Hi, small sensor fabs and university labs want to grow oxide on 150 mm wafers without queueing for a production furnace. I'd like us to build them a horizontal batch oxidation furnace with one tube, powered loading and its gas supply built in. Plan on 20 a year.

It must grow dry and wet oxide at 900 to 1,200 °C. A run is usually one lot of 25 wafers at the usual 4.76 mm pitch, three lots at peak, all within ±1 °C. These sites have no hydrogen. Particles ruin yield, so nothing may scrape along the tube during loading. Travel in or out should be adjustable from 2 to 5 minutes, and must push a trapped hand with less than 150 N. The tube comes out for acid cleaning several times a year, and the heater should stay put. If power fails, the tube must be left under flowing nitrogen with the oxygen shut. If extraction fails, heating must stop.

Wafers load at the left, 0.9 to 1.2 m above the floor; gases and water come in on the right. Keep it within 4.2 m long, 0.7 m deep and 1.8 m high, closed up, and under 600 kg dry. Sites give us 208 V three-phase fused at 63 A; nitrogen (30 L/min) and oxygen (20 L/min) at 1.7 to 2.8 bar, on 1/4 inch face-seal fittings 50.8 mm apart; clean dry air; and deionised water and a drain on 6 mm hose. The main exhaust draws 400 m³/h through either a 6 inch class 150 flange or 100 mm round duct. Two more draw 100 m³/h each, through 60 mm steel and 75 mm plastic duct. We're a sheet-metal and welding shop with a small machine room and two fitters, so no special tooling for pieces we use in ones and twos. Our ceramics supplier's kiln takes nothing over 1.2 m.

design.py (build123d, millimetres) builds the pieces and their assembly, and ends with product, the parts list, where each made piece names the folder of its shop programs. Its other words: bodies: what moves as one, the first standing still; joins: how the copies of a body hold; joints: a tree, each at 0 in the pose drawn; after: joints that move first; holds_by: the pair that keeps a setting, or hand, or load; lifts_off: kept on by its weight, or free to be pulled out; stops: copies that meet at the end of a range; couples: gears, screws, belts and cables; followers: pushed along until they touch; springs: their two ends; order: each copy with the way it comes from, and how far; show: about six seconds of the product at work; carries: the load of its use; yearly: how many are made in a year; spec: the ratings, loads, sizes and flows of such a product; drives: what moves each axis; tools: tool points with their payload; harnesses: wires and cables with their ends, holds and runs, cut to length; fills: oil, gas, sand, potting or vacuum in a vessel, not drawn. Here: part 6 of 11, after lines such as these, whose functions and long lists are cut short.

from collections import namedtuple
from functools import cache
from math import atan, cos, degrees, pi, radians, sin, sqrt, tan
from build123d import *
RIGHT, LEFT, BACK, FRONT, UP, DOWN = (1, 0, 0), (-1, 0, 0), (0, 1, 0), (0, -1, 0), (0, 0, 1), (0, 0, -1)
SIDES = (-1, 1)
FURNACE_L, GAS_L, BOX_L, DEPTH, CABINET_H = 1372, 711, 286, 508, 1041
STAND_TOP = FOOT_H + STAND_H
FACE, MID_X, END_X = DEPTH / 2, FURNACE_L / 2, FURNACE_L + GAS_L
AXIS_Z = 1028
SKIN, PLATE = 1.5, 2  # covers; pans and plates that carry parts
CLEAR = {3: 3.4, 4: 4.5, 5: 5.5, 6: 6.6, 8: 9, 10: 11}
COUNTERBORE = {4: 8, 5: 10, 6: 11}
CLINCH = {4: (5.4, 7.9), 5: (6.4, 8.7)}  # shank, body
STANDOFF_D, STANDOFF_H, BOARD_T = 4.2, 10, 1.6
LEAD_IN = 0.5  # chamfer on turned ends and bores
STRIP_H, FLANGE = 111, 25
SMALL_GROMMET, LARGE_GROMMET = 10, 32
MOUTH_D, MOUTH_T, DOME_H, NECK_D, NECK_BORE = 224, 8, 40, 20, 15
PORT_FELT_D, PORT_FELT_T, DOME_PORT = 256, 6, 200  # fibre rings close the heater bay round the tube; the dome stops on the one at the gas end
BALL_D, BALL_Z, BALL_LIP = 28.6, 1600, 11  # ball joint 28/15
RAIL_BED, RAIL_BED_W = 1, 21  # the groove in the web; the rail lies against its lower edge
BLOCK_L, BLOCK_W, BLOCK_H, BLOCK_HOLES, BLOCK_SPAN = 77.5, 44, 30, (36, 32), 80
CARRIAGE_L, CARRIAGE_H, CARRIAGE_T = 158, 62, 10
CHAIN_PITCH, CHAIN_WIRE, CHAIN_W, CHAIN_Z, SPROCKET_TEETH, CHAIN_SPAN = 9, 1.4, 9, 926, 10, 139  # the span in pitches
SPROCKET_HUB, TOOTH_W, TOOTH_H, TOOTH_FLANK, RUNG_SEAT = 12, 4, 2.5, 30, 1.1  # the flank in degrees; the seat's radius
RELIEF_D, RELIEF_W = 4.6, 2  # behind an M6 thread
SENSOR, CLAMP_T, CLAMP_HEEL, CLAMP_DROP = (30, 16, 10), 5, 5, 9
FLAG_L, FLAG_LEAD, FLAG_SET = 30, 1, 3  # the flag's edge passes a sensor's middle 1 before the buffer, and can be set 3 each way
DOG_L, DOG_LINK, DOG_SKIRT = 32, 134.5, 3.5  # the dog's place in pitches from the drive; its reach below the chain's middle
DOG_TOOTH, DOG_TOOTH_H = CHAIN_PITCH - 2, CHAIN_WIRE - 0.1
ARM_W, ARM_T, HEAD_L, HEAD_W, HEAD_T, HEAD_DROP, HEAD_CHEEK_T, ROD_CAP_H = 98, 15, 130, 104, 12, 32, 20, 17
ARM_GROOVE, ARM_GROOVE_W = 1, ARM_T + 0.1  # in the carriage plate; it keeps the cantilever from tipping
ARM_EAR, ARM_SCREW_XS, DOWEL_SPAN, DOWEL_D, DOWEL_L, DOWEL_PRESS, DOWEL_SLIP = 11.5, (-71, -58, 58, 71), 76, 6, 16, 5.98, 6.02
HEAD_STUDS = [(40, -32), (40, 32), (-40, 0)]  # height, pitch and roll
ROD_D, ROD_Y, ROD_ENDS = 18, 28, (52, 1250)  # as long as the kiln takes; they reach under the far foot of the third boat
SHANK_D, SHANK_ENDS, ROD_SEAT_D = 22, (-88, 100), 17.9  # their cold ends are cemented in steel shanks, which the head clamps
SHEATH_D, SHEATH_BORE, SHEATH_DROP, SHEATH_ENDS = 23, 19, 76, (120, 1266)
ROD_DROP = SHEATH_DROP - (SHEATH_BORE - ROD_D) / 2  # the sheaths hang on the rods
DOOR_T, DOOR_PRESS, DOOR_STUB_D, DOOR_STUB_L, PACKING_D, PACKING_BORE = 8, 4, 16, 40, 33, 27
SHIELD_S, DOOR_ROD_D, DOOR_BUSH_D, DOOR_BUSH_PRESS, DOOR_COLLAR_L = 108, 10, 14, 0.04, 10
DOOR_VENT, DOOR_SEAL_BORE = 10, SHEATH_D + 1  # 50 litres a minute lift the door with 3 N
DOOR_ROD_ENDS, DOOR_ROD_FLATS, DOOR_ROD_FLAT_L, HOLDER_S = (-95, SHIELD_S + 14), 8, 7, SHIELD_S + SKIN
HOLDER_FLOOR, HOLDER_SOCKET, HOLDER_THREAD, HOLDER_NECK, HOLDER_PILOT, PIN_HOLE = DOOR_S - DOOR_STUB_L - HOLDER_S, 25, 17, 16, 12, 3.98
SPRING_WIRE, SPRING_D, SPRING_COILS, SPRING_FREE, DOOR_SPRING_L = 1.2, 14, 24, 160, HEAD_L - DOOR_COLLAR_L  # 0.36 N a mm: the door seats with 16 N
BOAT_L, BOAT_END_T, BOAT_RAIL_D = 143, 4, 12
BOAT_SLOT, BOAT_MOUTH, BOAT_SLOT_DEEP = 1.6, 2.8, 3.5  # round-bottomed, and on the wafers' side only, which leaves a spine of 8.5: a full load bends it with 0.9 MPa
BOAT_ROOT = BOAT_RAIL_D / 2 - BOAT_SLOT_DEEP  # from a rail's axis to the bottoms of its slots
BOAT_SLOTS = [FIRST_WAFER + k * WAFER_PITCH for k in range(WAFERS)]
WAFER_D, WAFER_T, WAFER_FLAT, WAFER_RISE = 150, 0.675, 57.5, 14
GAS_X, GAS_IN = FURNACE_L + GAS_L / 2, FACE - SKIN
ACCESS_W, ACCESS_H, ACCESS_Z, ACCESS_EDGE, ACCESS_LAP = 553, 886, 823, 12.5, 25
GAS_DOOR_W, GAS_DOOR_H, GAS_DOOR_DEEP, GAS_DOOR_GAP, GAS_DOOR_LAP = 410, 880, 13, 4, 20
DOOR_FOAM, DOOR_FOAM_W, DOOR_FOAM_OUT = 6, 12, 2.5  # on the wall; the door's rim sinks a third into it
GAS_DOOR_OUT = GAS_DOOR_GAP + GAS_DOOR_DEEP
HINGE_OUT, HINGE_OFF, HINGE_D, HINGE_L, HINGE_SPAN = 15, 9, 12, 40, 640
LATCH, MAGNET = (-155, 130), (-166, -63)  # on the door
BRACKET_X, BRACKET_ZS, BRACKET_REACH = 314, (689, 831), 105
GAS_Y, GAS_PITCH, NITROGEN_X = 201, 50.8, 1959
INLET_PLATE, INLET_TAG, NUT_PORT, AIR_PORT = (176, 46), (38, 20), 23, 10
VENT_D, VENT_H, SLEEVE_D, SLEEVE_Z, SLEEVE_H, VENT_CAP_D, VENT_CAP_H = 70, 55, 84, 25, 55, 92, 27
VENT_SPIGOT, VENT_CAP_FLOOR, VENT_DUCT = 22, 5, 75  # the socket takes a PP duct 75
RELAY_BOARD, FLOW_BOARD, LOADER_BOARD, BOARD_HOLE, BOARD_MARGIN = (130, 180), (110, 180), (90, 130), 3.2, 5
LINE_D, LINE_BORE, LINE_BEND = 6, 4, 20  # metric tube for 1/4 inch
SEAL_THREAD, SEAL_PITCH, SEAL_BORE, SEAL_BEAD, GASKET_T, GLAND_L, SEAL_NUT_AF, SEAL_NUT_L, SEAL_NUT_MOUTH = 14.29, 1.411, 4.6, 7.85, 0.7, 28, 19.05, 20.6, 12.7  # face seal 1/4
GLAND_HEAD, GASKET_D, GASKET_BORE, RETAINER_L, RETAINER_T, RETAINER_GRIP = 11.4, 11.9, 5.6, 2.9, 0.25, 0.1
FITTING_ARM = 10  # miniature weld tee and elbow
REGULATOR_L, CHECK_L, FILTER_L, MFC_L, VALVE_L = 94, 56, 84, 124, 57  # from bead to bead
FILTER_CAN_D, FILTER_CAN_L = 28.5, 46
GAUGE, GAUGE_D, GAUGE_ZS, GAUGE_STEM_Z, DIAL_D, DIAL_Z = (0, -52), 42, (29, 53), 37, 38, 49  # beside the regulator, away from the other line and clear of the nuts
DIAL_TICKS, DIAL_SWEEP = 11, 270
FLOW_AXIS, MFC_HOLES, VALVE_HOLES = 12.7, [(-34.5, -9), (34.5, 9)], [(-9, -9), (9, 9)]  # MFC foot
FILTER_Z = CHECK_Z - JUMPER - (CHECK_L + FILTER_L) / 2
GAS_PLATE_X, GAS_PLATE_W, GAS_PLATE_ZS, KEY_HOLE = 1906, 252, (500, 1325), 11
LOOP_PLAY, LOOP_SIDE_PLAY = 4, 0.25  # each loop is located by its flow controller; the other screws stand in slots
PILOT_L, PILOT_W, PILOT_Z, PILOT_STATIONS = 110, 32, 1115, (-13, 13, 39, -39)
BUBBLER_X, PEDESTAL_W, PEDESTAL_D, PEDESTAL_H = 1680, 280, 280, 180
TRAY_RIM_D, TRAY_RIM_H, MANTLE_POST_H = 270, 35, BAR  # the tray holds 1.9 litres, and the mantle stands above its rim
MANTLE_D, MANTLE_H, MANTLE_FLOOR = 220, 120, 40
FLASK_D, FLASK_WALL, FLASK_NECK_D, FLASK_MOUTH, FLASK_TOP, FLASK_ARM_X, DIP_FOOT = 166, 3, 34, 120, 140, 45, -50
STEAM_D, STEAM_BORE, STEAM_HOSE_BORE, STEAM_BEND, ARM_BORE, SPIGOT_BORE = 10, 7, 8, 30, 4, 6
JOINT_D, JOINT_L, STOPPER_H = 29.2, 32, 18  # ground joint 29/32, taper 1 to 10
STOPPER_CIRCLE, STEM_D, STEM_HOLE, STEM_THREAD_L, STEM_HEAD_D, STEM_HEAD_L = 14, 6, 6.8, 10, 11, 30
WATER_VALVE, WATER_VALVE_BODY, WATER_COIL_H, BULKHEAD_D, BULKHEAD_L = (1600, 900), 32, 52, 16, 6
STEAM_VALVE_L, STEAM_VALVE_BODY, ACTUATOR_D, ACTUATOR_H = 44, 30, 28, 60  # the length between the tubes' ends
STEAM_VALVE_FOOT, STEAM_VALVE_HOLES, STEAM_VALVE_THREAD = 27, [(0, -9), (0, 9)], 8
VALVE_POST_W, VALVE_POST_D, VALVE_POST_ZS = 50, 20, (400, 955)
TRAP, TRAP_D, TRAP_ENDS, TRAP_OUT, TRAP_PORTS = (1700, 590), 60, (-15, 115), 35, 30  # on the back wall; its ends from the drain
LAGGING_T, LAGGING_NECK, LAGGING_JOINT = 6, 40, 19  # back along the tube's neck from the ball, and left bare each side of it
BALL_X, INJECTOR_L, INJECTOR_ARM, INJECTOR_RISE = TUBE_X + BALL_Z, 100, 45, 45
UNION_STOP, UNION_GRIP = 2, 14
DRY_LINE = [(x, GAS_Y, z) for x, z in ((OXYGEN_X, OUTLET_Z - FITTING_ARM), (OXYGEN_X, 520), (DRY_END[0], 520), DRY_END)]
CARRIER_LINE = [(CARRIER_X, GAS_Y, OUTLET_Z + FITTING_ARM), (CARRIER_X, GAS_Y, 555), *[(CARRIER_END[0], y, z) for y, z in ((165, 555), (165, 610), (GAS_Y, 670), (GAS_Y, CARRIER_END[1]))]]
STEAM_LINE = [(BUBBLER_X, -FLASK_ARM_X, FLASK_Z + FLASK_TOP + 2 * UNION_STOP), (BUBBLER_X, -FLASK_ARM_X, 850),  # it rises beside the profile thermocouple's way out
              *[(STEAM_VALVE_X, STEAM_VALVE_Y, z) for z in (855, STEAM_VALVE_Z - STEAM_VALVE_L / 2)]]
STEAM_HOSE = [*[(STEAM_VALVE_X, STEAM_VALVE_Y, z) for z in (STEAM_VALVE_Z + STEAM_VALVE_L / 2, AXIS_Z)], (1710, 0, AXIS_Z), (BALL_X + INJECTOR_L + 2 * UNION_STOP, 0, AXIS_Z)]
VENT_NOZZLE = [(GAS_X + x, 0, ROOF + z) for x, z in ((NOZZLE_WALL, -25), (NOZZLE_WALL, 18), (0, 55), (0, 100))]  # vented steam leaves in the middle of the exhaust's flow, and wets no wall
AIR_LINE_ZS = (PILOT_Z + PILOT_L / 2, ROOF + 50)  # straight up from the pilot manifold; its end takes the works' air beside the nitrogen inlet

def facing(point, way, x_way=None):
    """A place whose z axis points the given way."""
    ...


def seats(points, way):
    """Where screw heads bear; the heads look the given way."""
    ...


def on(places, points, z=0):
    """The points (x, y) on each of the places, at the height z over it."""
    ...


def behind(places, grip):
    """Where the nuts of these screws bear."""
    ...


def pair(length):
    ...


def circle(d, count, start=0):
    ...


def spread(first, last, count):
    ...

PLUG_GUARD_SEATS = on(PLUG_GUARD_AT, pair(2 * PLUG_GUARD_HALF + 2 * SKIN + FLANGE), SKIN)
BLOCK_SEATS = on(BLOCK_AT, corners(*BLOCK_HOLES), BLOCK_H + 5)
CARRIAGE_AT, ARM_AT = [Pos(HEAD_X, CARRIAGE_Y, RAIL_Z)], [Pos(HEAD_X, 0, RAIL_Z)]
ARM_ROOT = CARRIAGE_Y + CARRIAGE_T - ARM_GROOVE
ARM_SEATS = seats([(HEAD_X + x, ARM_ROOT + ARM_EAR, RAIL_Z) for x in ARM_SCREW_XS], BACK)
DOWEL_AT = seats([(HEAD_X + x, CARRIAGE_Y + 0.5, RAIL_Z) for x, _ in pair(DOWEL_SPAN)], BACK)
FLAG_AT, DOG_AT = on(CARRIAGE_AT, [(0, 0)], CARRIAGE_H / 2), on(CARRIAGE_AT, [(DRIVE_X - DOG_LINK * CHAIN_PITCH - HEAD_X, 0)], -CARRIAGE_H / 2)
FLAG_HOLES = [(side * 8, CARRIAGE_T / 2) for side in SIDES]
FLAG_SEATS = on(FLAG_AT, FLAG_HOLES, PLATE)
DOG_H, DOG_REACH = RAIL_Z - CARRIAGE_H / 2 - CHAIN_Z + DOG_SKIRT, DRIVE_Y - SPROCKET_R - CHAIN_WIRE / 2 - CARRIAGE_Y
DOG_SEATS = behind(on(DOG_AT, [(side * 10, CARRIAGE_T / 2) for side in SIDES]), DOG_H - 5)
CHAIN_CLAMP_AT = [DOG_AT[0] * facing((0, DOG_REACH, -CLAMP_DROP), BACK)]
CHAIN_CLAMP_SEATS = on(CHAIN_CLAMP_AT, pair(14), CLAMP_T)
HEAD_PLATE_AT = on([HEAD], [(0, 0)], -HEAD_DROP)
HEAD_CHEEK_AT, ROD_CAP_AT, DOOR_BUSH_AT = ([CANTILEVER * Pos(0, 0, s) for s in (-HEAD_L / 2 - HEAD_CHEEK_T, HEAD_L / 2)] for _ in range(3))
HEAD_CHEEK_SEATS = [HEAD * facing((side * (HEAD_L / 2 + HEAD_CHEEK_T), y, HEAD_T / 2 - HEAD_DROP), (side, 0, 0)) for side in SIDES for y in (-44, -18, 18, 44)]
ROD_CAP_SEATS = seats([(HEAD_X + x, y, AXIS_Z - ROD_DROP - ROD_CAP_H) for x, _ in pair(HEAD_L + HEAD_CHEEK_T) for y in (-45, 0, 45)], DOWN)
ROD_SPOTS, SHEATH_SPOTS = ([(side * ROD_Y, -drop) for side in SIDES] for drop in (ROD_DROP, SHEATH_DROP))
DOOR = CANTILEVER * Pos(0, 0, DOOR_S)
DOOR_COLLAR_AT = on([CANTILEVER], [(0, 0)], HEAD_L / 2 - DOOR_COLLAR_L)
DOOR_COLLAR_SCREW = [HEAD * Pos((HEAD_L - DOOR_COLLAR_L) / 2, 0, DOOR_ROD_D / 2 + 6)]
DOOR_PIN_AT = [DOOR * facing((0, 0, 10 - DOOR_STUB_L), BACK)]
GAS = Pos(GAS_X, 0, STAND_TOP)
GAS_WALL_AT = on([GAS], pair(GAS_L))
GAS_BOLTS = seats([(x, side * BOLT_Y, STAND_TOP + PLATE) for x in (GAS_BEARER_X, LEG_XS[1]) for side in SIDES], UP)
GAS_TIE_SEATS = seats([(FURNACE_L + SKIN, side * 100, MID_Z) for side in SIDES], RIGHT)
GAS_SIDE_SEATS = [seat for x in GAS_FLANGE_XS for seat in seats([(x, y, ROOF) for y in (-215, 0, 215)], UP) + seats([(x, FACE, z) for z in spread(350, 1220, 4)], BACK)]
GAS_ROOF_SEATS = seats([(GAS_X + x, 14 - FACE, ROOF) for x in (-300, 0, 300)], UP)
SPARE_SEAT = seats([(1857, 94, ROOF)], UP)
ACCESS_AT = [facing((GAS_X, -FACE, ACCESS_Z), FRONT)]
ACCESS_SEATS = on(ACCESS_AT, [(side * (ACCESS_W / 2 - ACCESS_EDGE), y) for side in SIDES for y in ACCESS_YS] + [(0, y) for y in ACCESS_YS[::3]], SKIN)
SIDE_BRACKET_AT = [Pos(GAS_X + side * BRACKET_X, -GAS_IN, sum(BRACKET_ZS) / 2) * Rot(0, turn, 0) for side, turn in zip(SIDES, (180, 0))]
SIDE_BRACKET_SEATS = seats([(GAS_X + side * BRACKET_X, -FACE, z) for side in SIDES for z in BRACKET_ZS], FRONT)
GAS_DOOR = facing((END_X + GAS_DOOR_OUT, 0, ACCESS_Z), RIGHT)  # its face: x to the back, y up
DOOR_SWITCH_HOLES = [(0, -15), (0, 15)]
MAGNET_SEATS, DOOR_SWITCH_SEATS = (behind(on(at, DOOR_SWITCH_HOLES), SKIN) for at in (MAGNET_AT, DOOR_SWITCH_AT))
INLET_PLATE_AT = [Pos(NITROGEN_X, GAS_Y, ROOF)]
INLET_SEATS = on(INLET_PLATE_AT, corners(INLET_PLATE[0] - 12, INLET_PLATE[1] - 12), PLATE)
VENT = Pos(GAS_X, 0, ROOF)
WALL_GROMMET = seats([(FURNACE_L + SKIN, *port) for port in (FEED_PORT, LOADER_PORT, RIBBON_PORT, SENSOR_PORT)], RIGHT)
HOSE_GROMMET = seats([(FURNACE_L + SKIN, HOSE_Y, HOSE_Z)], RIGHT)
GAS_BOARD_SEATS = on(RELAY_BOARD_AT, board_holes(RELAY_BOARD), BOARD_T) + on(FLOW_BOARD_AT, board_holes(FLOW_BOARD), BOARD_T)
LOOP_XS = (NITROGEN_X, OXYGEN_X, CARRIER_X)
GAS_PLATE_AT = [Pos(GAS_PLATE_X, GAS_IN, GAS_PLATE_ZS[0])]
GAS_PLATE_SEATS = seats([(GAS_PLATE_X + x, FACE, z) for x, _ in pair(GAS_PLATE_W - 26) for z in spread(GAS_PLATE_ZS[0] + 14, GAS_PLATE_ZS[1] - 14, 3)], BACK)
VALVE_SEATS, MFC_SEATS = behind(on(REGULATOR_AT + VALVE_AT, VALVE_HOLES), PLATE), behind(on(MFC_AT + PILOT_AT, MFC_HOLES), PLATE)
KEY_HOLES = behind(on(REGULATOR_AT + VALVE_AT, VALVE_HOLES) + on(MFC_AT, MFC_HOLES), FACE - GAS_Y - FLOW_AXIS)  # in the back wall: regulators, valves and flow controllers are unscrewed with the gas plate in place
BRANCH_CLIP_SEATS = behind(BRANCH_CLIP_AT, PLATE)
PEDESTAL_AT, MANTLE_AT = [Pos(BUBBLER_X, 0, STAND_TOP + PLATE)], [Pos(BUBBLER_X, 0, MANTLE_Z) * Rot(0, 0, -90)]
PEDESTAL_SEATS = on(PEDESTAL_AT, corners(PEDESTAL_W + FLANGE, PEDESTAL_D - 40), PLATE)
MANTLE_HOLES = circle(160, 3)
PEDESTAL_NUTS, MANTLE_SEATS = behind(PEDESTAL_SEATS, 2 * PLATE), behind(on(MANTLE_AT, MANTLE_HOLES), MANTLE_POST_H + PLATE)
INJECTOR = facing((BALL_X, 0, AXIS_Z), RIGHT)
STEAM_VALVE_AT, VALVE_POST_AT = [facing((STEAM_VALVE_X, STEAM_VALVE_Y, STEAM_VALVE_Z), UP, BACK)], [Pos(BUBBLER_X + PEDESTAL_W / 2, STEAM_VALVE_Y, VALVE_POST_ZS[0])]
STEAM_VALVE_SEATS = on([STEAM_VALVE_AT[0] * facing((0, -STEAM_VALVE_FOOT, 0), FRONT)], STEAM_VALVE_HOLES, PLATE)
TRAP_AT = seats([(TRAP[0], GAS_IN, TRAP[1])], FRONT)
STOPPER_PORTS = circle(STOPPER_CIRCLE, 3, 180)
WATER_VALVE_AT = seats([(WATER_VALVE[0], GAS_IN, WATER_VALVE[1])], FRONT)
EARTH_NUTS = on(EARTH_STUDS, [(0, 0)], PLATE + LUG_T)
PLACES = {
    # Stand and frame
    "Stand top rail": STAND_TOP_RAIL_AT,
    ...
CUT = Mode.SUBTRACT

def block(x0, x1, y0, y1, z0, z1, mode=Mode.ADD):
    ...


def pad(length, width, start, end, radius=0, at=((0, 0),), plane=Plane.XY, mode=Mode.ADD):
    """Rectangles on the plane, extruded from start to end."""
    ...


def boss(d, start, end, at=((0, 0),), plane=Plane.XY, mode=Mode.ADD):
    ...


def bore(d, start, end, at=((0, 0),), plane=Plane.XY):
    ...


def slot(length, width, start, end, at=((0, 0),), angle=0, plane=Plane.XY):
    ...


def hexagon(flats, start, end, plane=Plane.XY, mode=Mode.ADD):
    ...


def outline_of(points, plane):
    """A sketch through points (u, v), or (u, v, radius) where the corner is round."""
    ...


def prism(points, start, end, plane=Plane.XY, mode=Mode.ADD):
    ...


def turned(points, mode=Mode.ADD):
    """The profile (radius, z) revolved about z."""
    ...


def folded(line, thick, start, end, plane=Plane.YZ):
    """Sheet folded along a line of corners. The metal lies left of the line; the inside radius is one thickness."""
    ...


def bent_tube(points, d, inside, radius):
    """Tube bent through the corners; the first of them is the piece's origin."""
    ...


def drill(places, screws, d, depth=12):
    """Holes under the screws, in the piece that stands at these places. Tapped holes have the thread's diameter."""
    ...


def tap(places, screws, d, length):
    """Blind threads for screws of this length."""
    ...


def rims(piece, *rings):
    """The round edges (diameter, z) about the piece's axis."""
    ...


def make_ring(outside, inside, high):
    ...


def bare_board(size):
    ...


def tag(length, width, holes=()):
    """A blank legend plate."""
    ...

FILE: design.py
# ---------------------------------------------------------------- Carriage and head
@cache
def make_carriage_plate():
    with BuildPart() as plate:
        block(-CARRIAGE_L / 2, CARRIAGE_L / 2, 0, CARRIAGE_T, -CARRIAGE_H / 2, CARRIAGE_H / 2)
        block(-CARRIAGE_L / 2, CARRIAGE_L / 2, CARRIAGE_T - ARM_GROOVE, CARRIAGE_T, -ARM_GROOVE_W / 2, ARM_GROOVE_W / 2, CUT)
        drill(CARRIAGE_AT, BLOCK_SEATS, CLEAR[5])
        drill(CARRIAGE_AT, behind(BLOCK_SEATS, 0), COUNTERBORE[5])
        tap(CARRIAGE_AT, ARM_SEATS, 6, 20)
        bore(DOWEL_PRESS, -CARRIAGE_T, 0, pair(DOWEL_SPAN), Plane.XZ)
        tap(CARRIAGE_AT, FLAG_SEATS, 4, 10)
        tap(CARRIAGE_AT, DOG_SEATS, 4, 25)
    return plate.part


@cache
def make_limit_flag():
    with BuildPart() as flag:
        block(FLAG_LEAD - FLAG_L, FLAG_LEAD, 2 + RAIL_BED - BLOCK_H, 0, 0, PLATE)
        block(FLAG_LEAD - FLAG_L, 17, 0, CARRIAGE_T, 0, PLATE)
        slot(CLEAR[4] + 2 * FLAG_SET, CLEAR[4], 0, PLATE, FLAG_HOLES)
    return flag.part


@cache
def make_chain_dog():
    with BuildPart() as dog:
        block(-DOG_L / 2, DOG_L / 2, 0, DOG_REACH, -DOG_H, 0)
        pad(DOG_TOOTH, TOOTH_W, -DOG_REACH - DOG_TOOTH_H, -DOG_REACH, at=[(k * CHAIN_PITCH, DOG_SKIRT - DOG_H) for k in (-1, 0, 1)], plane=Plane.XZ)  # teeth between the rungs
        drill(DOG_AT, DOG_SEATS, CLEAR[4], DOG_H)
        drill(DOG_AT, behind(DOG_SEATS, 0), COUNTERBORE[4])
        tap(DOG_AT, CHAIN_CLAMP_SEATS, 3, 10)
    return dog.part


@cache
def make_chain_clamp():
    """It keeps the chain on the dog's teeth."""
    with BuildPart() as clamp:
        block(-DOG_L / 2, DOG_L / 2, -CLAMP_HEEL, DOG_H - CLAMP_DROP, 0, CLAMP_T)
        block(-DOG_L / 2, DOG_L / 2, CLAMP_HEEL, DOG_H, 0, CHAIN_WIRE, CUT)
        drill(CHAIN_CLAMP_AT, CHAIN_CLAMP_SEATS, CLEAR[3])
    return clamp.part


@cache
def make_carriage_arm():
    half = [(CARRIAGE_L / 2, ARM_ROOT), (CARRIAGE_L / 2, ARM_ROOT + ARM_EAR), (ARM_W / 2, ARM_ROOT + ARM_EAR, 3.5), (ARM_W / 2, HEAD_W / 2, 10)]
    with BuildPart() as arm:
        prism(half + [(-x, *rest) for x, *rest in half[::-1]], -ARM_T / 2, ARM_T / 2)
        bore(8, -ARM_T, ARM_T, HEAD_STUDS)
        drill(ARM_AT, ARM_SEATS, CLEAR[6])
        drill(ARM_AT, behind(DOWEL_AT, 0), DOWEL_SLIP, DOWEL_L + 5)
    return arm.part


@cache
def make_head_plate():
    with BuildPart() as plate:
        pad(HEAD_L, HEAD_W, 0, HEAD_T)
        slot(14, CLEAR[8], 0, HEAD_T, HEAD_STUDS, 90)  # side and yaw adjustment
        tap(HEAD_PLATE_AT, HEAD_CHEEK_SEATS, 6, 35)
    return plate.part


@cache
def make_head_cheek():
    half = HEAD_W / 2
    with BuildPart() as cheek:
        prism([(-half, -ROD_DROP), (half, -ROD_DROP), (half, -14, 6), (16, 18, 6), (-16, 18, 6), (-half, -14, 6)], 0, HEAD_CHEEK_T)
        bore(SHANK_D, 0, HEAD_CHEEK_T, ROD_SPOTS)
        bore(DOOR_BUSH_D, 0, HEAD_CHEEK_T)
        drill(HEAD_CHEEK_AT[1:], HEAD_CHEEK_SEATS, CLEAR[6], HEAD_CHEEK_T)
        tap(HEAD_CHEEK_AT[1:], ROD_CAP_SEATS, 6, 30)
    return cheek.part


@cache
def make_rod_cap():
    with BuildPart() as cap:
        block(-HEAD_W / 2, HEAD_W / 2, -ROD_DROP - ROD_CAP_H, -ROD_DROP - 1, 0, HEAD_CHEEK_T)
        bore(SHANK_D, 0, HEAD_CHEEK_T, ROD_SPOTS)
        drill(ROD_CAP_AT[1:], ROD_CAP_SEATS, CLEAR[6], ROD_CAP_H)
    return cap.part


@cache
def make_cantilever_rod():
    with BuildPart() as rod:
        boss(ROD_SEAT_D, ROD_ENDS[0], SHANK_ENDS[1])
        boss(ROD_D, SHANK_ENDS[1], ROD_ENDS[1])
    return rod.part


@cache
def make_rod_shank():
    with BuildPart() as shank:
        boss(SHANK_D, *SHANK_ENDS)
        bore(ROD_D, *SHANK_ENDS)
    return shank.part


@cache
def make_rod_sheath():
    start, end = SHEATH_ENDS
    with BuildPart() as sheath:
        turned([(SHEATH_BORE / 2, start), (SHEATH_D / 2, start), (SHEATH_D / 2, end, 10), (0, end), (0, end - 2.5), (SHEATH_BORE / 2, end - 2.5, 7.5)])
    return sheath.part


@cache
def make_door_rod():
    tail, tip = DOOR_ROD_ENDS
    with BuildPart() as rod:
        boss(DOOR_ROD_D, tail, SHIELD_S)
        boss(6, SHIELD_S, HOLDER_S)
        boss(RELIEF_D, HOLDER_S, HOLDER_S + RELIEF_W)
        boss(6, HOLDER_S + RELIEF_W, tip)
        chamfer(rims(rod, (DOOR_ROD_D, tail), (6, tip)), 0.8)
        for side in SIDES:  # for a spanner
            block(side * DOOR_ROD_FLATS / 2, side * DOOR_ROD_D, -DOOR_ROD_D, DOOR_ROD_D, tail, tail + DOOR_ROD_FLAT_L, CUT)
    return rod.part


@cache
def make_door_collar():
    with BuildPart() as collar:
        add(make_ring(22, DOOR_ROD_D, DOOR_COLLAR_L))
        chamfer(rims(collar, (22, 0), (22, DOOR_COLLAR_L)), LEAD_IN)
        drill(DOOR_COLLAR_AT, on(DOOR_COLLAR_SCREW, [(0, 0)], 1), 4, 10)
    return collar.part


@cache
def make_door_spring():
    return make_ring(SPRING_D, SPRING_D - 2 * SPRING_WIRE, DOOR_SPRING_L)


@cache
def make_outer_door():
    with BuildPart() as disc:
        boss(MOUTH_D, 0, SKIN)
        bore(CLEAR[6], 0, SKIN)
        bore(SHANK_D + 2, 0, SKIN, ROD_SPOTS)
    return disc.part


@cache
def make_door_holder():
    """Its thin neck keeps the door's heat from the rod."""
    neck, mouth = HOLDER_NECK / 2, HOLDER_FLOOR + HOLDER_SOCKET
    with BuildPart() as holder:
        turned([(0, 0), (neck, 0), (neck, HOLDER_FLOOR - 15, 3), (12, HOLDER_FLOOR - 10), (12, mouth), (0, mouth)])
        bore(6, 0, HOLDER_THREAD)
        bore(DOOR_STUB_D + 0.2, HOLDER_FLOOR, mouth)
        revolve(outline_of([(0, HOLDER_FLOOR - 5), (HOLDER_PILOT / 2, HOLDER_FLOOR - 1.4), (HOLDER_PILOT / 2, mouth), (0, mouth)], Plane.XZ), mode=CUT)
        chamfer(rims(holder, (HOLDER_NECK, 0), (24, mouth), (DOOR_STUB_D + 0.2, mouth)), LEAD_IN)
        drill(PLACES["Door holder"], on(DOOR_PIN_AT, [(0, 0)], 15), PIN_HOLE, 30)
    return holder.part


@cache
def make_quartz_door():
    with BuildPart() as door:
        boss(MOUTH_D, 0, DOOR_T)
        bore(PACKING_D, 0, DOOR_T, SHEATH_SPOTS)
        bore(DOOR_VENT, 0, DOOR_T, [(0, 70)])  # lets the spent gas out into the scavenger
    return door.part


@cache
def make_door_stub():
    with BuildPart() as stub:
        boss(DOOR_STUB_D, -DOOR_STUB_L, 0)
        drill([DOOR], on(DOOR_PIN_AT, [(0, 0)], 15), 4.2, 30)
    return stub.part


@cache
def make_door_packing():
    return make_ring(PACKING_D - 0.1, PACKING_BORE, DOOR_T)


@cache
def make_door_seal():
    inside, neck, rim = DOOR_SEAL_BORE / 2, PACKING_BORE / 2 - 0.05, PACKING_D / 2 + 1
    with BuildPart() as collar:
        turned([(inside, -3.5), (neck, -3.5), (neck, 0), (rim, 0), (rim, 5), (inside, 5)])
    return collar.part


@cache
def make_boat_end():
    apex = SHEATH_D / sqrt(2) - SHEATH_DROP  # a vee sits on each sheath
    half = [(ROD_Y - 12, apex - 12), (ROD_Y, apex, 5), (ROD_Y + 12, apex - 12), (52, apex - 12, 5), (88, -24, 20), (88, WAFER_RISE + 9, 6), (70, WAFER_RISE + 9, 6), (68, -10, 20), (30, -46, 20)]
    with BuildPart() as end:
        prism(half + [(-x, *rest) for x, *rest in half[::-1]], 0, BOAT_END_T)
    return end.part


@cache
def make_boat_rail():
    r, centre = BOAT_RAIL_D / 2, BOAT_ROOT + BOAT_SLOT / 2
    with BuildPart() as rail:
        boss(BOAT_RAIL_D, BOAT_END_T, BOAT_L - BOAT_END_T)
        with BuildSketch(Plane.XZ):
            with Locations(*[(-centre, z) for z in BOAT_SLOTS]):
                Circle(BOAT_SLOT / 2)
                Polygon((centre - r, -BOAT_MOUTH / 2), (0, -BOAT_SLOT / 2), (0, BOAT_SLOT / 2), (centre - r, BOAT_MOUTH / 2), align=None)
        extrude(amount=r, both=True, mode=CUT)
    return rail.part


@cache
def make_wafer():
    with BuildPart() as wafer:
        Cylinder(WAFER_D / 2, WAFER_T)
        block(-WAFER_D, WAFER_D, sqrt(WAFER_D ** 2 - WAFER_FLAT ** 2) / 2, WAFER_D, -1, 1, CUT)
    return wafer.part


# ---------------------------------------------------------------- Gas cabinet
@cache
def make_gas_floor():
    with BuildPart() as floor:
        pad(GAS_L - 2 * SKIN, 2 * GAS_IN, 0, PLATE)
        drill([GAS], GAS_BOLTS, CLEAR[8])
        drill([GAS], PEDESTAL_SEATS, CLINCH[5][0])
        drill([GAS], EARTH_NUTS, 6)
    return floor.part


@cache
def make_gas_front():
    top = CABINET_H - SKIN
    with BuildPart() as front:
        folded([(FLANGE - FACE, top), (-FACE, top), (-FACE, 0)], SKIN, -GAS_L / 2, GAS_L / 2)
        pad(ACCESS_W - 2 * ACCESS_LAP, ACCESS_H - 2 * ACCESS_LAP, GAS_IN, FACE, 6, [(0, ACCESS_Z - STAND_TOP)], Plane.XZ, CUT)
        drill([GAS], ACCESS_SEATS + GAS_ROOF_SEATS, CLINCH[5][0])
        drill([GAS], SIDE_BRACKET_SEATS, CLEAR[5])
    return front.part


def gas_wall(at, inward):
    """An end wall with flanges for the roof and the back."""
    top, short = CABINET_H - SKIN, FLANGE + 2
    block(0, inward * SKIN, -GAS_IN, GAS_IN, 0, top - 2 * SKIN)
    block(0, inward * SKIN, GAS_IN - 2 * SKIN, GAS_IN, short - 2, top - short + 2, CUT)
    for z in (short - 1, top - short + 1):  # reliefs
        block(0, inward * SKIN, GAS_IN - 3 * SKIN, GAS_IN, z - 1, z + 1, CUT)
    folded([(inward * FLANGE, top), (0, top), (0, top - 10)][::inward], SKIN, short - FACE, FACE - short, Plane.XZ)
    folded([(inward * FLANGE, GAS_IN), (0, GAS_IN), (0, GAS_IN - 10)][::inward], SKIN, short, top - short, Plane.XY)
    drill([at], GAS_SIDE_SEATS, CLINCH[5][0])


@cache
def make_gas_left_wall():
    with BuildPart() as wall:
        gas_wall(GAS_WALL_AT[0], 1)
        bore(DOME_PORT, 0, SKIN, [(0, AXIS_Z - STAND_TOP)], Plane.YZ)
        drill(GAS_WALL_AT[:1], GAS_TIE_SEATS, CLEAR[5])
        drill(GAS_WALL_AT[:1], GAS_BOARD_SEATS, STANDOFF_D)
        drill(GAS_WALL_AT[:1], PLUG_GUARD_SEATS, CLINCH[5][0])
        drill(GAS_WALL_AT[:1], WALL_GROMMET, LARGE_GROMMET)
        drill(GAS_WALL_AT[:1], HOSE_GROMMET, SMALL_GROMMET)
    return wall.part


@cache
def make_gas_right_wall():
    with BuildPart() as wall:
        gas_wall(GAS_WALL_AT[1], -1)
        pad(GAS_DOOR_W - 2 * GAS_DOOR_LAP, GAS_DOOR_H - 2 * GAS_DOOR_LAP, -SKIN, 0, 6, [(0, ACCESS_Z - STAND_TOP)], Plane.YZ, CUT)
    return wall.part


@cache
def make_gas_hood():
    with BuildPart() as hood:
        folded([(FACE, 0), (FACE, CABINET_H), (4 - FACE, CABINET_H)], SKIN, -GAS_L / 2, GAS_L / 2)
        drill([GAS], GAS_SIDE_SEATS + GAS_ROOF_SEATS + GAS_PLATE_SEATS, CLEAR[5], SKIN)
        drill([GAS], INLET_SEATS, CLINCH[4][0])
        drill([GAS], SPARE_SEAT, CLINCH[5][0])
        drill([GAS], on(INLET_PLATE_AT, [(-GAS_PITCH, 0), (0, 0), (GAS_PITCH, 0)]), NUT_PORT + 3)
        drill([GAS], [VENT], VENT_D - 2 * SKIN)
        drill([GAS], KEY_HOLES, KEY_HOLE)
        drill([GAS], WATER_VALVE_AT + TRAP_AT, BULKHEAD_D + 0.3)
    return hood.part


@cache
def make_access_plate():
    with BuildPart() as plate:
        pad(ACCESS_W, ACCESS_H, 0, SKIN, 2)
        drill(ACCESS_AT, ACCESS_SEATS, CLEAR[5])
    return plate.part


@cache
def make_side_bracket():  # carries the door switch on the right, the harness on the left
    half = (BRACKET_ZS[1] - BRACKET_ZS[0]) / 2 + 12
    with BuildPart() as bracket:
        folded([(-12, 0), (13, 0), (13, BRACKET_REACH)], SKIN, -half, half, Plane.XY)
        drill(SIDE_BRACKET_AT[1:], SIDE_BRACKET_SEATS, CLINCH[5][0])
        drill(SIDE_BRACKET_AT[1:], DOOR_SWITCH_SEATS, CLEAR[4])
    return bracket.part


@cache
def make_gas_door():
    w, h, bend = GAS_DOOR_W / 2, GAS_DOOR_H / 2, 2 * SKIN
    with BuildPart() as door:
        folded([(w, -GAS_DOOR_DEEP), (w, 0), (-w, 0), (-w, -GAS_DOOR_DEEP)], SKIN, bend - h, h - bend, Plane.XZ)
        folded([(h, -GAS_DOOR_DEEP), (h, 0), (-h, 0), (-h, -GAS_DOOR_DEEP)], SKIN, bend - w, w - bend)
        slot(100, 7, -SKIN, 0, [(x, y) for x in (-60, 60) for y in spread(-370, -280, 6)])  # the exhaust draws air in here
        bore(19.3, -SKIN, 0, [LATCH])
        drill([GAS_DOOR], MAGNET_SEATS, CLEAR[4])
    return door.part


@cache
def make_gas_door_seal():
    with BuildPart() as seal:
        for out, mode in ((DOOR_FOAM_OUT, Mode.ADD), (DOOR_FOAM_OUT - DOOR_FOAM_W, CUT)):
            pad(GAS_DOOR_W + 2 * out, GAS_DOOR_H + 2 * out, 0, DOOR_FOAM, 3, mode=mode)
    return seal.part


@cache
def make_hinge_pin_half():
    with BuildPart() as half:
        turned([(0, -HINGE_L), (HINGE_D / 2, -HINGE_L, 4), (HINGE_D / 2, 0), (3.45, 0), (3.45, 24), (0, 24)])
        block(-HINGE_OUT, 0, -2, 2, 4 - HINGE_L, -1)
    return half.part


@cache
def make_hinge_door_half():
    with BuildPart() as half:
        turned([(0, 0), (HINGE_D / 2, 0), (HINGE_D / 2, HINGE_L, 4), (0, HINGE_L)])
        block(-5, -1, -HINGE_OFF, 0, 1, HINGE_L - 4)
        bore(7, 0, 25)
    return half.part


@cache
def make_latch_housing():
    with BuildPart() as housing:
        turned([(6.05, -GAS_DOOR_OUT - SKIN + 0.1), (9.5, -GAS_DOOR_OUT - SKIN + 0.1), (9.5, 0), (14, 0), (13, 4), (6.05, 4)])
    return housing.part


@cache
def make_latch_wing():
    with BuildPart() as wing:
        turned([(0, -GAS_DOOR_OUT - SKIN), (6, -GAS_DOOR_OUT - SKIN), (6, 4.1), (11, 4.1), (11, 8), (0, 8)])
        pad(44, 7, 8, 26, 3)
        pad(8, 8, -GAS_DOOR_OUT - SKIN - 2.8, 0)
        bore(5, -GAS_DOOR_OUT - SKIN - 3, -10)
    return wing.part


@cache
def make_latch_cam():
    with BuildPart() as cam:
        pad(52, 19, 0, 3, 5, [(-16, 0)])
        pad(8.1, 8.1, 0, 3, mode=CUT)
        for side in SIDES:  # ramps that draw the door in
            prism([(side * 2, 0), (side * 9.5, 0), (side * 9.5, DOOR_FOAM - GAS_DOOR_GAP + 0.5)], -42, -14, Plane.YZ, CUT)
    return cam.part


@cache
def make_door_switch_half(high):
    with BuildPart() as half:
        pad(22, 50, 0, high, 3)
        bore(4, 0, 9, DOOR_SWITCH_HOLES)
    return half.part


@cache
def make_inlet_plate():
    with BuildPart() as plate:
        pad(*INLET_PLATE, 0, PLATE, 2)
        bore(NUT_PORT, 0, PLATE, [(-GAS_PITCH, 0), (0, 0)])
        bore(AIR_PORT, 0, PLATE, [(GAS_PITCH, 0)])
        drill(INLET_PLATE_AT, INLET_SEATS, CLEAR[4])
    return plate.part


@cache
def make_inlet_tag():
    return tag(*INLET_TAG)


@cache
def make_vent_pipe():
    return make_ring(VENT_D, VENT_D - 2 * SKIN, VENT_H)


@cache
def make_vent_cap():
    r, inside, socket = VENT_D / 2, VENT_D / 2 - 4, VENT_DUCT / 2 + 0.1
    with BuildPart() as cap:
        turned([(inside, -VENT_SPIGOT), (r, -VENT_SPIGOT), (r, 0), (VENT_CAP_D / 2, 0), (VENT_CAP_D / 2, VENT_CAP_H, 4), (socket, VENT_CAP_H), (socket, VENT_CAP_FLOOR), (inside, VENT_CAP_FLOOR)])
        chamfer(rims(cap, (VENT_D, -VENT_SPIGOT), (2 * socket, VENT_CAP_H)), 2 * LEAD_IN)
    return cap.part


@cache
def make_air_line():
    return make_ring(LINE_D, LINE_BORE, AIR_LINE_ZS[1] - AIR_LINE_ZS[0])


def tube_clip(rise, way):
    """Two sprung jaws on a tapped base, for a tube at this height that runs this way."""
    with BuildPart() as clip:
        pad(8, 16, 0, 7.5, 2)
        pad(8, 8.6, 0, rise + 3.5)
        bore(LINE_D, -10, 10, plane=Plane(origin=(0, 0, rise), z_dir=way))
        block(-4, 4, -2.8, 2.8, rise - 2, rise + 6, CUT)
        bore(4, 0, 7.5)
    return clip.part


def hose_spigot(start, end, at=((0, 0),), plane=Plane.XY):
    """The nose in a fitting, on which its nut squeezes the cuff of a convoluted hose."""
    boss(STEAM_HOSE_BORE, start, end, at, plane)
    bore(SPIGOT_BORE, start, end, at, plane)


@cache
def make_branch_clip():
    return tube_clip(FLOW_AXIS, RIGHT)


@cache
def make_relay_board():
    return bare_board(RELAY_BOARD)


@cache
def make_flow_board():
    return bare_board(FLOW_BOARD)


# ---------------------------------------------------------------- Gas loops
@cache
def make_gas_plate():
    half, deep = GAS_PLATE_W / 2, GAS_Y + FLOW_AXIS - GAS_IN
    with BuildPart() as plate:
        folded([(FLANGE - half, 0), (-half, 0), (-half, deep), (half, deep), (half, 0), (half - FLANGE, 0)], PLATE, 0, GAS_PLATE_ZS[1] - GAS_PLATE_ZS[0], Plane.XY)
        slot(76, 20, -deep - PLATE, -deep, [(x - GAS_PLATE_X, FILTER_Z - GAS_PLATE_ZS[0]) for x in LOOP_XS], 90, Plane.XZ)  # room for the filters
        drill(GAS_PLATE_AT, GAS_PLATE_SEATS, CLINCH[5][0])
        for screws, d in ((VALVE_SEATS, 5), (BRANCH_CLIP_SEATS, 4)):
            middles = [(at.position.X - GAS_PLATE_X, at.position.Z - GAS_PLATE_ZS[0]) for at in screws]
            slot(CLEAR[d] + 2 * LOOP_PLAY, CLEAR[d] + 2 * LOOP_SIDE_PLAY, -deep - PLATE, -deep, middles, 90, Plane.XZ)
        drill(GAS_PLATE_AT, MFC_SEATS, CLEAR[4])
    return plate.part


BEAD = [(SEAL_BORE / 2, 0.4), (SEAL_BEAD / 2 - 0.6, 0.4), (SEAL_BEAD / 2 - 0.2, 0), (SEAL_BEAD / 2 + 0.2, 0), (SEAL_BEAD / 2 + 0.6, 0.4)]
MALE_END = BEAD + [(6.1, 0.4), (6.1, 4.8), (SEAL_THREAD / 2, 4.8), (SEAL_THREAD / 2, 13), (6, 13), (6, 15.7), (SEAL_BORE / 2, 15.7)]


@cache
def make_seal_gland():
    with BuildPart() as gland:
        turned(BEAD + [(GLAND_HEAD / 2, 0.4), (GLAND_HEAD / 2, 2.4), (6.325, 2.4), (6.325, 4.8), (4.45, 4.8), (4.45, 9), (LINE_D / 2, 10), (LINE_D / 2, GLAND_L), (LINE_BORE / 2, GLAND_L), (LINE_BORE / 2, 10), (SEAL_BORE / 2, 9)])
    return gland.part


@cache
def make_seal_gasket():
    """The three fingers of its retainer clip over the gland's head, so that it can't fall out or shift on the beads of an upright line."""
    inside = GLAND_HEAD - RETAINER_GRIP
    with BuildPart() as gasket:
        boss(inside + 2 * RETAINER_T, GASKET_T, RETAINER_L)
        bore(inside, GASKET_T, RETAINER_L)
        bore(2, GASKET_T, RETAINER_L, circle(GLAND_HEAD, 3))
        boss(GASKET_D, 0, GASKET_T)
        bore(GASKET_BORE, 0, GASKET_T)
    return gasket.part

@cache
def make_seal_nut():
    back = SEAL_NUT_L - SEAL_NUT_MOUTH
    with BuildPart() as nut:
        hexagon(SEAL_NUT_AF, -SEAL_NUT_MOUTH, back)
        turned([(0, -SEAL_NUT_MOUTH), (9.3, -SEAL_NUT_MOUTH), (11.3, 1.5 - SEAL_NUT_MOUTH), (11.3, back - 1.5), (9.3, back), (0, back)], Mode.INTERSECT)
        bore(SEAL_THREAD, -SEAL_NUT_MOUTH, 4.8)
        bore(9.1, 0, back)
        bore(1.6, -11, 11, plane=Plane.XZ.rotated((0, 0, 60)))  # leak test holes
    return nut.part


@cache
def make_seal_plug():
    with BuildPart() as plug:
        turned([(0, 0.4), *MALE_END[1:-1], (0, 15.7)])
        hexagon(15.9, 15.7, 24)
        turned([(0, -1), (9.5, -1), (9.5, 23), (7.8, 24), (0, 24)], Mode.INTERSECT)
    return plug.part


def male_ends(length, axis=Location()):
    """Two male face seal ends, length from bead to bead, and the passage between them."""
    for turn in (0, 180):
        end = axis * Rot(turn, 0, 0) * Pos(0, 0, -length / 2)
        revolve(outline_of(MALE_END, Plane(end * Rot(90, 0, 0))), end.z_axis)
    boss(12, 15.7 - length / 2, length / 2 - 15.7, plane=Plane(axis))
    bore(SEAL_BORE, -length / 2, length / 2, plane=Plane(axis))


IN_LINE, OVER_BASE = seats([(0, 0, 0), (0, 0, FLOW_AXIS)], RIGHT)


@cache
def make_regulator():
    with BuildPart() as regulator:
        turned([(0, 0), (22, 0), (22, 44), (14, 60), (14, 92), (24, 92), (24, 125, 4), (0, 125)])
        hexagon(11, 0, Vector(GAUGE).length, Plane((0, 0, GAUGE_STEM_Z), UP, (*GAUGE, 0)))
        boss(GAUGE_D, *GAUGE_ZS, [GAUGE])
        bore(DIAL_D, DIAL_Z, GAUGE_ZS[1], [GAUGE])
        bore(6, 92, 125, circle(50, 10))
        male_ends(REGULATOR_L, OVER_BASE)
        bore(5, 0, 7, VALVE_HOLES)
    return regulator.part


@cache
def make_regulator_dial():
    with BuildPart() as dial:
        boss(DIAL_D, 0, 1)
        boss(4, 0, 3)
        with Locations((0, 0, 1)):
            with PolarLocations(DIAL_D / 2 - 3, DIAL_TICKS, 180 - DIAL_SWEEP / 2, DIAL_SWEEP, endpoint=True):
                Box(3, 0.6, 0.6, mode=CUT)
        with Locations(Pos(0, 0, 2) * Rot(0, 0, 180 + DIAL_SWEEP / 2) * Pos(5, 0)):
            Box(20, 1, 0.6)  # pointer
    return dial.part


@cache
def make_check_valve():
    with BuildPart() as valve:
        hexagon(22, 15.7 - CHECK_L / 2, CHECK_L / 2 - 15.7)
        male_ends(CHECK_L)
    return valve.part


@cache
def make_gas_filter():
    with BuildPart() as can:
        boss(FILTER_CAN_D, -FILTER_CAN_L / 2, FILTER_CAN_L / 2, plane=Plane(IN_LINE))
        chamfer(can.edges().filter_by(GeomType.CIRCLE), 2)
        male_ends(FILTER_L, IN_LINE)
    return can.part


@cache
def make_flow_controller():
    with BuildPart() as controller:
        pad(80, 38, 0, 29)
        pad(78, 37, 29, 134, 3)
        pad(31, 12.5, 134, 140, 2)  # D-sub socket
        male_ends(MFC_L, OVER_BASE)
        bore(4, 0, 7, MFC_HOLES)
    return controller.part


@cache
def make_gas_valve():
    with BuildPart() as valve:
        pad(28.5, 28.5, 0, 24)
        turned([(0, 24), (13, 24), (13, 34), (9, 34), (9, 40), (17, 40), (17, 73, 2), (0, 73)])
        male_ends(VALVE_L, OVER_BASE)
        bore(5, 0, 7, VALVE_HOLES)
        bore(5, 68, 73)  # pilot air
    return valve.part


@cache
def make_pilot_manifold():
    stations = [(x, 0) for x in PILOT_STATIONS]
    with BuildPart() as manifold:
        pad(PILOT_L, PILOT_W, 0, 25)
        pad(22, 28, 25, 68, 2, stations)
        boss(10, PILOT_W / 2, PILOT_W / 2 + 10, [(x, FLOW_AXIS) for x, _ in stations], Plane.XZ.rotated((0, 0, 180)))
        hexagon(14, -PILOT_L / 2 - UNION_GRIP, -PILOT_L / 2, Plane(OVER_BASE))
        bore(LINE_D, -PILOT_L / 2 - UNION_GRIP, -PILOT_L / 2, plane=Plane(OVER_BASE))
        bore(4, 0, 7, MFC_HOLES)
    return manifold.part


def weld_fitting(ways):
    Box(8, 8, 8)
    for way in ways:
        boss(LINE_D, 0, FITTING_ARM, plane=Plane(facing((0, 0, 0), way)))
    for way in ways:
        bore(LINE_BORE, -LINE_BORE / 2 - 0.2, FITTING_ARM, plane=Plane(facing((0, 0, 0), way)))


@cache
def make_weld_tee():
    with BuildPart() as tee:
        weld_fitting((UP, DOWN, RIGHT))
    return tee.part


@cache
def make_weld_elbow():
    with BuildPart() as elbow:
        weld_fitting((UP, RIGHT))
    return elbow.part


@cache
def make_spool_tube():
    return make_ring(LINE_D, LINE_BORE, 2 * FITTING_ARM)


@cache
def make_cross_tube():
    return make_ring(LINE_D, LINE_BORE, GAS_PITCH - 2 * FITTING_ARM)


@cache
def make_dry_line():
    with BuildPart() as line:
        bent_tube(DRY_LINE, LINE_D, LINE_BORE, LINE_BEND)
    return line.part


@cache
def make_carrier_line():
    with BuildPart() as line:
        bent_tube(CARRIER_LINE, LINE_D, LINE_BORE, LINE_BEND)
    return line.part


# ---------------------------------------------------------------- Bubbler and injector
@cache
def make_pedestal():
    half = PEDESTAL_W / 2 - PLATE
    foot, top = half + PLATE + FLANGE, PEDESTAL_H - PLATE
    with BuildPart() as pedestal:
        folded([(-foot, 0), (-half, 0), (-half, top), (half, top), (half, 0), (foot, 0)], PLATE, -PEDESTAL_D / 2, PEDESTAL_D / 2, Plane.XZ)
        drill(PEDESTAL_AT, PEDESTAL_SEATS + MANTLE_SEATS, CLEAR[5])
    return pedestal.part


@cache
def make_tray_rim():
    return make_ring(TRAY_RIM_D, TRAY_RIM_D - 2 * SKIN, TRAY_RIM_H)


@cache
def make_heating_mantle():
    with BuildPart() as mantle:
        turned([(0, 0), (MANTLE_D / 2, 0), (MANTLE_D / 2, MANTLE_H, 6), (0, MANTLE_H)])
        with Locations((0, 0, MANTLE_FLOOR + FLASK_D / 2)):
            Sphere(FLASK_D / 2, mode=CUT)
        pad(50, 30, MANTLE_D / 2 - 5, MANTLE_D / 2 + 15, 3, [(0, 30)], Plane.XZ)  # terminal box
        bore(5, 0, 10, MANTLE_HOLES)
    return mantle.part


@cache
def make_bubbler_flask():
    steam, dip = [(-FLASK_ARM_X, 0)], [(FLASK_ARM_X, 0)]
    mouth, throat = FLASK_MOUTH, JOINT_D / 2 - JOINT_L / 20
    with BuildPart() as flask:
        Sphere(FLASK_D / 2, rotation=(0, 0, 90))
        boss(FLASK_NECK_D, 0, mouth)
        boss(STEAM_D, 0, FLASK_TOP, steam)
        Sphere(FLASK_D / 2 - FLASK_WALL, rotation=(0, 0, 90), mode=CUT)
        boss(LINE_D, DIP_FOOT, FLASK_TOP, dip)
        turned([(0, 0), (throat, 0), (throat, mouth - JOINT_L), (JOINT_D / 2, mouth), (0, mouth)], CUT)
        bore(STEAM_BORE, 0, FLASK_TOP, steam)
        bore(ARM_BORE, DIP_FOOT, FLASK_TOP, dip)
    return flask.part


@cache
def make_flask_stopper():
    plug = JOINT_D / 2 + 0.02
    with BuildPart() as stopper:
        turned([(0, -JOINT_L), (plug - JOINT_L / 20, -JOINT_L, 1), (plug, 0), (plug, 4), (20, 4), (20, STOPPER_H, 2), (0, STOPPER_H)])
        bore(STEM_HOLE, -JOINT_L, STOPPER_H, STOPPER_PORTS)
        bore(8, STOPPER_H - STEM_THREAD_L - 2, STOPPER_H, STOPPER_PORTS)
    return stopper.part


@cache
def make_stem_unit(length):
    """A probe or nozzle with a PFA head, which is screwed into the stopper by hand and seals on its top."""
    with BuildPart() as unit:
        turned([(0, -length), (STEM_D / 2, -length, 2), (STEM_D / 2, 0), (STEM_HEAD_D / 2, 0), (STEM_HEAD_D / 2, STEM_HEAD_L, 1), (0, STEM_HEAD_L)])
        boss(8, -STEM_THREAD_L, 0)
    return unit.part


@cache
def make_water_valve():
    """Its inlet passes the back wall, and takes the works' deionised water."""
    side = WATER_VALVE_BODY
    with BuildPart() as valve:
        pad(side, side, 0, side, 2)
        boss(28, -WATER_COIL_H, -side / 2, [(0, side / 2)], Plane.XZ)
        boss(BULKHEAD_D, -BULKHEAD_L, 0)
        hexagon(13, side, side + UNION_GRIP)
        bore(LINE_D, -BULKHEAD_L, UNION_GRIP - BULKHEAD_L)
    return valve.part


@cache
def make_steam_valve():
    """Drawn open to the tube. At rest it shuts the tube off, and vents the flask through the trap into the cabinet's exhaust."""
    side, stop = STEAM_VALVE_BODY, STEAM_VALVE_L / 2
    with BuildPart() as valve:
        block(-side / 2, side / 2, -STEAM_VALVE_FOOT, side / 2, -side / 2, side / 2)
        boss(ACTUATOR_D, -ACTUATOR_H, 0, plane=Plane.XZ)
        for port in (Plane.XY, Plane.YX, Plane.YZ):  # outlet, inlet, vent
            boss(15, 0, stop, plane=port)
            hexagon(17, stop, stop + UNION_GRIP, port)
            bore(STEAM_D, stop, stop + UNION_GRIP, plane=port)
        hose_spigot(side / 3, stop + UNION_GRIP, plane=Plane.YZ)
        bore(STEAM_BORE, -stop, stop)
        bore(4, STEAM_VALVE_FOOT - STEAM_VALVE_THREAD, STEAM_VALVE_FOOT, STEAM_VALVE_HOLES, Plane.XZ)
    return valve.part


@cache
def make_valve_post():
    half = VALVE_POST_W / 2
    with BuildPart() as post:
        folded([(VALVE_POST_D, half), (0, half), (0, -half), (VALVE_POST_D, -half)], PLATE, 0, VALVE_POST_ZS[1] - VALVE_POST_ZS[0], Plane.XY)
        drill(VALVE_POST_AT, STEAM_VALVE_SEATS, CLEAR[4])
    return post.part


@cache
def make_condensate_trap():
    """Both vent hoses fall to it. Its drain passes the back wall, and goes on to the works' drain."""
    (foot, top), upright = TRAP_ENDS, Plane(facing((0, 0, TRAP_OUT), BACK))
    with BuildPart() as trap:
        boss(TRAP_D, foot, top, plane=upright)
        boss(BULKHEAD_D + 8, 0, TRAP_OUT)
        boss(BULKHEAD_D, -BULKHEAD_L, 0)
        for x, _ in pair(TRAP_PORTS):
            hexagon(17, top, top + UNION_GRIP, Plane(facing((x, 0, TRAP_OUT), BACK)))
        bore(TRAP_D - 2 * SKIN, foot + PLATE, top - PLATE, plane=upright)
        bore(STEAM_D, top, top + UNION_GRIP, pair(TRAP_PORTS), upright)
        hose_spigot(top - PLATE, top + UNION_GRIP, pair(TRAP_PORTS), upright)
        bore(LINE_D, -BULKHEAD_L, TRAP_OUT)
    return trap.part


@cache
def make_vent_nozzle():
    with BuildPart() as nozzle:
        bent_tube(VENT_NOZZLE, STEAM_D, STEAM_HOSE_BORE, STEAM_BEND)
    return nozzle.part


@cache
def make_trace_heater():
    """Heating tape and lagging, wound from the flask's union to the tube's neck, keep the steam's way at 120 C."""
    injector, valve = (Pos(*STEAM_LINE[0]).inverse() * at for at in (INJECTOR, STEAM_VALVE_AT[0]))
    inside, body, nut = NECK_D + 0.1, STEAM_VALVE_BODY + 0.1, STEAM_VALVE_L / 2 + UNION_GRIP
    outside, union = inside + 2 * LAGGING_T, 2 * UNION_STOP + UNION_GRIP
    with BuildPart() as tape:
        bent_tube(STEAM_LINE[:-1] + STEAM_HOSE[1:], STEAM_D + 2 * LAGGING_T, STEAM_D + 0.1, STEAM_BEND)
        boss(outside, -union, UNION_GRIP + LAGGING_T)
        boss(outside, -nut - LAGGING_T, nut + LAGGING_T, plane=Plane(valve))
        boss(outside, -LAGGING_NECK, INJECTOR_L + union + LAGGING_T, plane=Plane(injector))
        pad(body + 2 * LAGGING_T, body + 2 * LAGGING_T, -body / 2 - LAGGING_T, body / 2 + LAGGING_T, LAGGING_T - 1, plane=Plane(valve))
        pad(12, 10, -LAGGING_JOINT - 8, LAGGING_JOINT + 8, at=[(0, 17)], plane=Plane(injector))  # the tape crosses the ball joint
        bore(BALL_D + 8, -LAGGING_JOINT, LAGGING_JOINT, plane=Plane(injector))
        for plane, start, stop in ((Plane.XY, -union, UNION_GRIP), (Plane(valve), -nut, nut), (Plane(injector), -LAGGING_NECK, INJECTOR_L + union)):
            bore(inside, start, stop, plane=plane)
            bore(STEAM_D + 1, start - LAGGING_T - 1, stop + LAGGING_T + 1, plane=plane)
        pad(body, 2 * body, -body / 2, body / 2, at=[(0, -body / 2)], plane=Plane(valve), mode=CUT)
        for d, way in ((ACTUATOR_D, valve * facing((0, 0, 0), BACK)), (15, valve * facing((0, 0, 0), RIGHT)), (LINE_D, injector * facing((0, 0, INJECTOR_ARM), BACK))):
            bore(d + 1, 0, body, plane=Plane(way))
    return tape.part


@cache
def make_steam_line():
    with BuildPart() as line:
        bent_tube(STEAM_LINE, STEAM_D, STEAM_HOSE_BORE, STEAM_BEND)
    return line.part


@cache
def make_steam_hose():
    with BuildPart() as hose:
        bent_tube(STEAM_HOSE, STEAM_D, STEAM_HOSE_BORE, STEAM_BEND)
    return hose.part
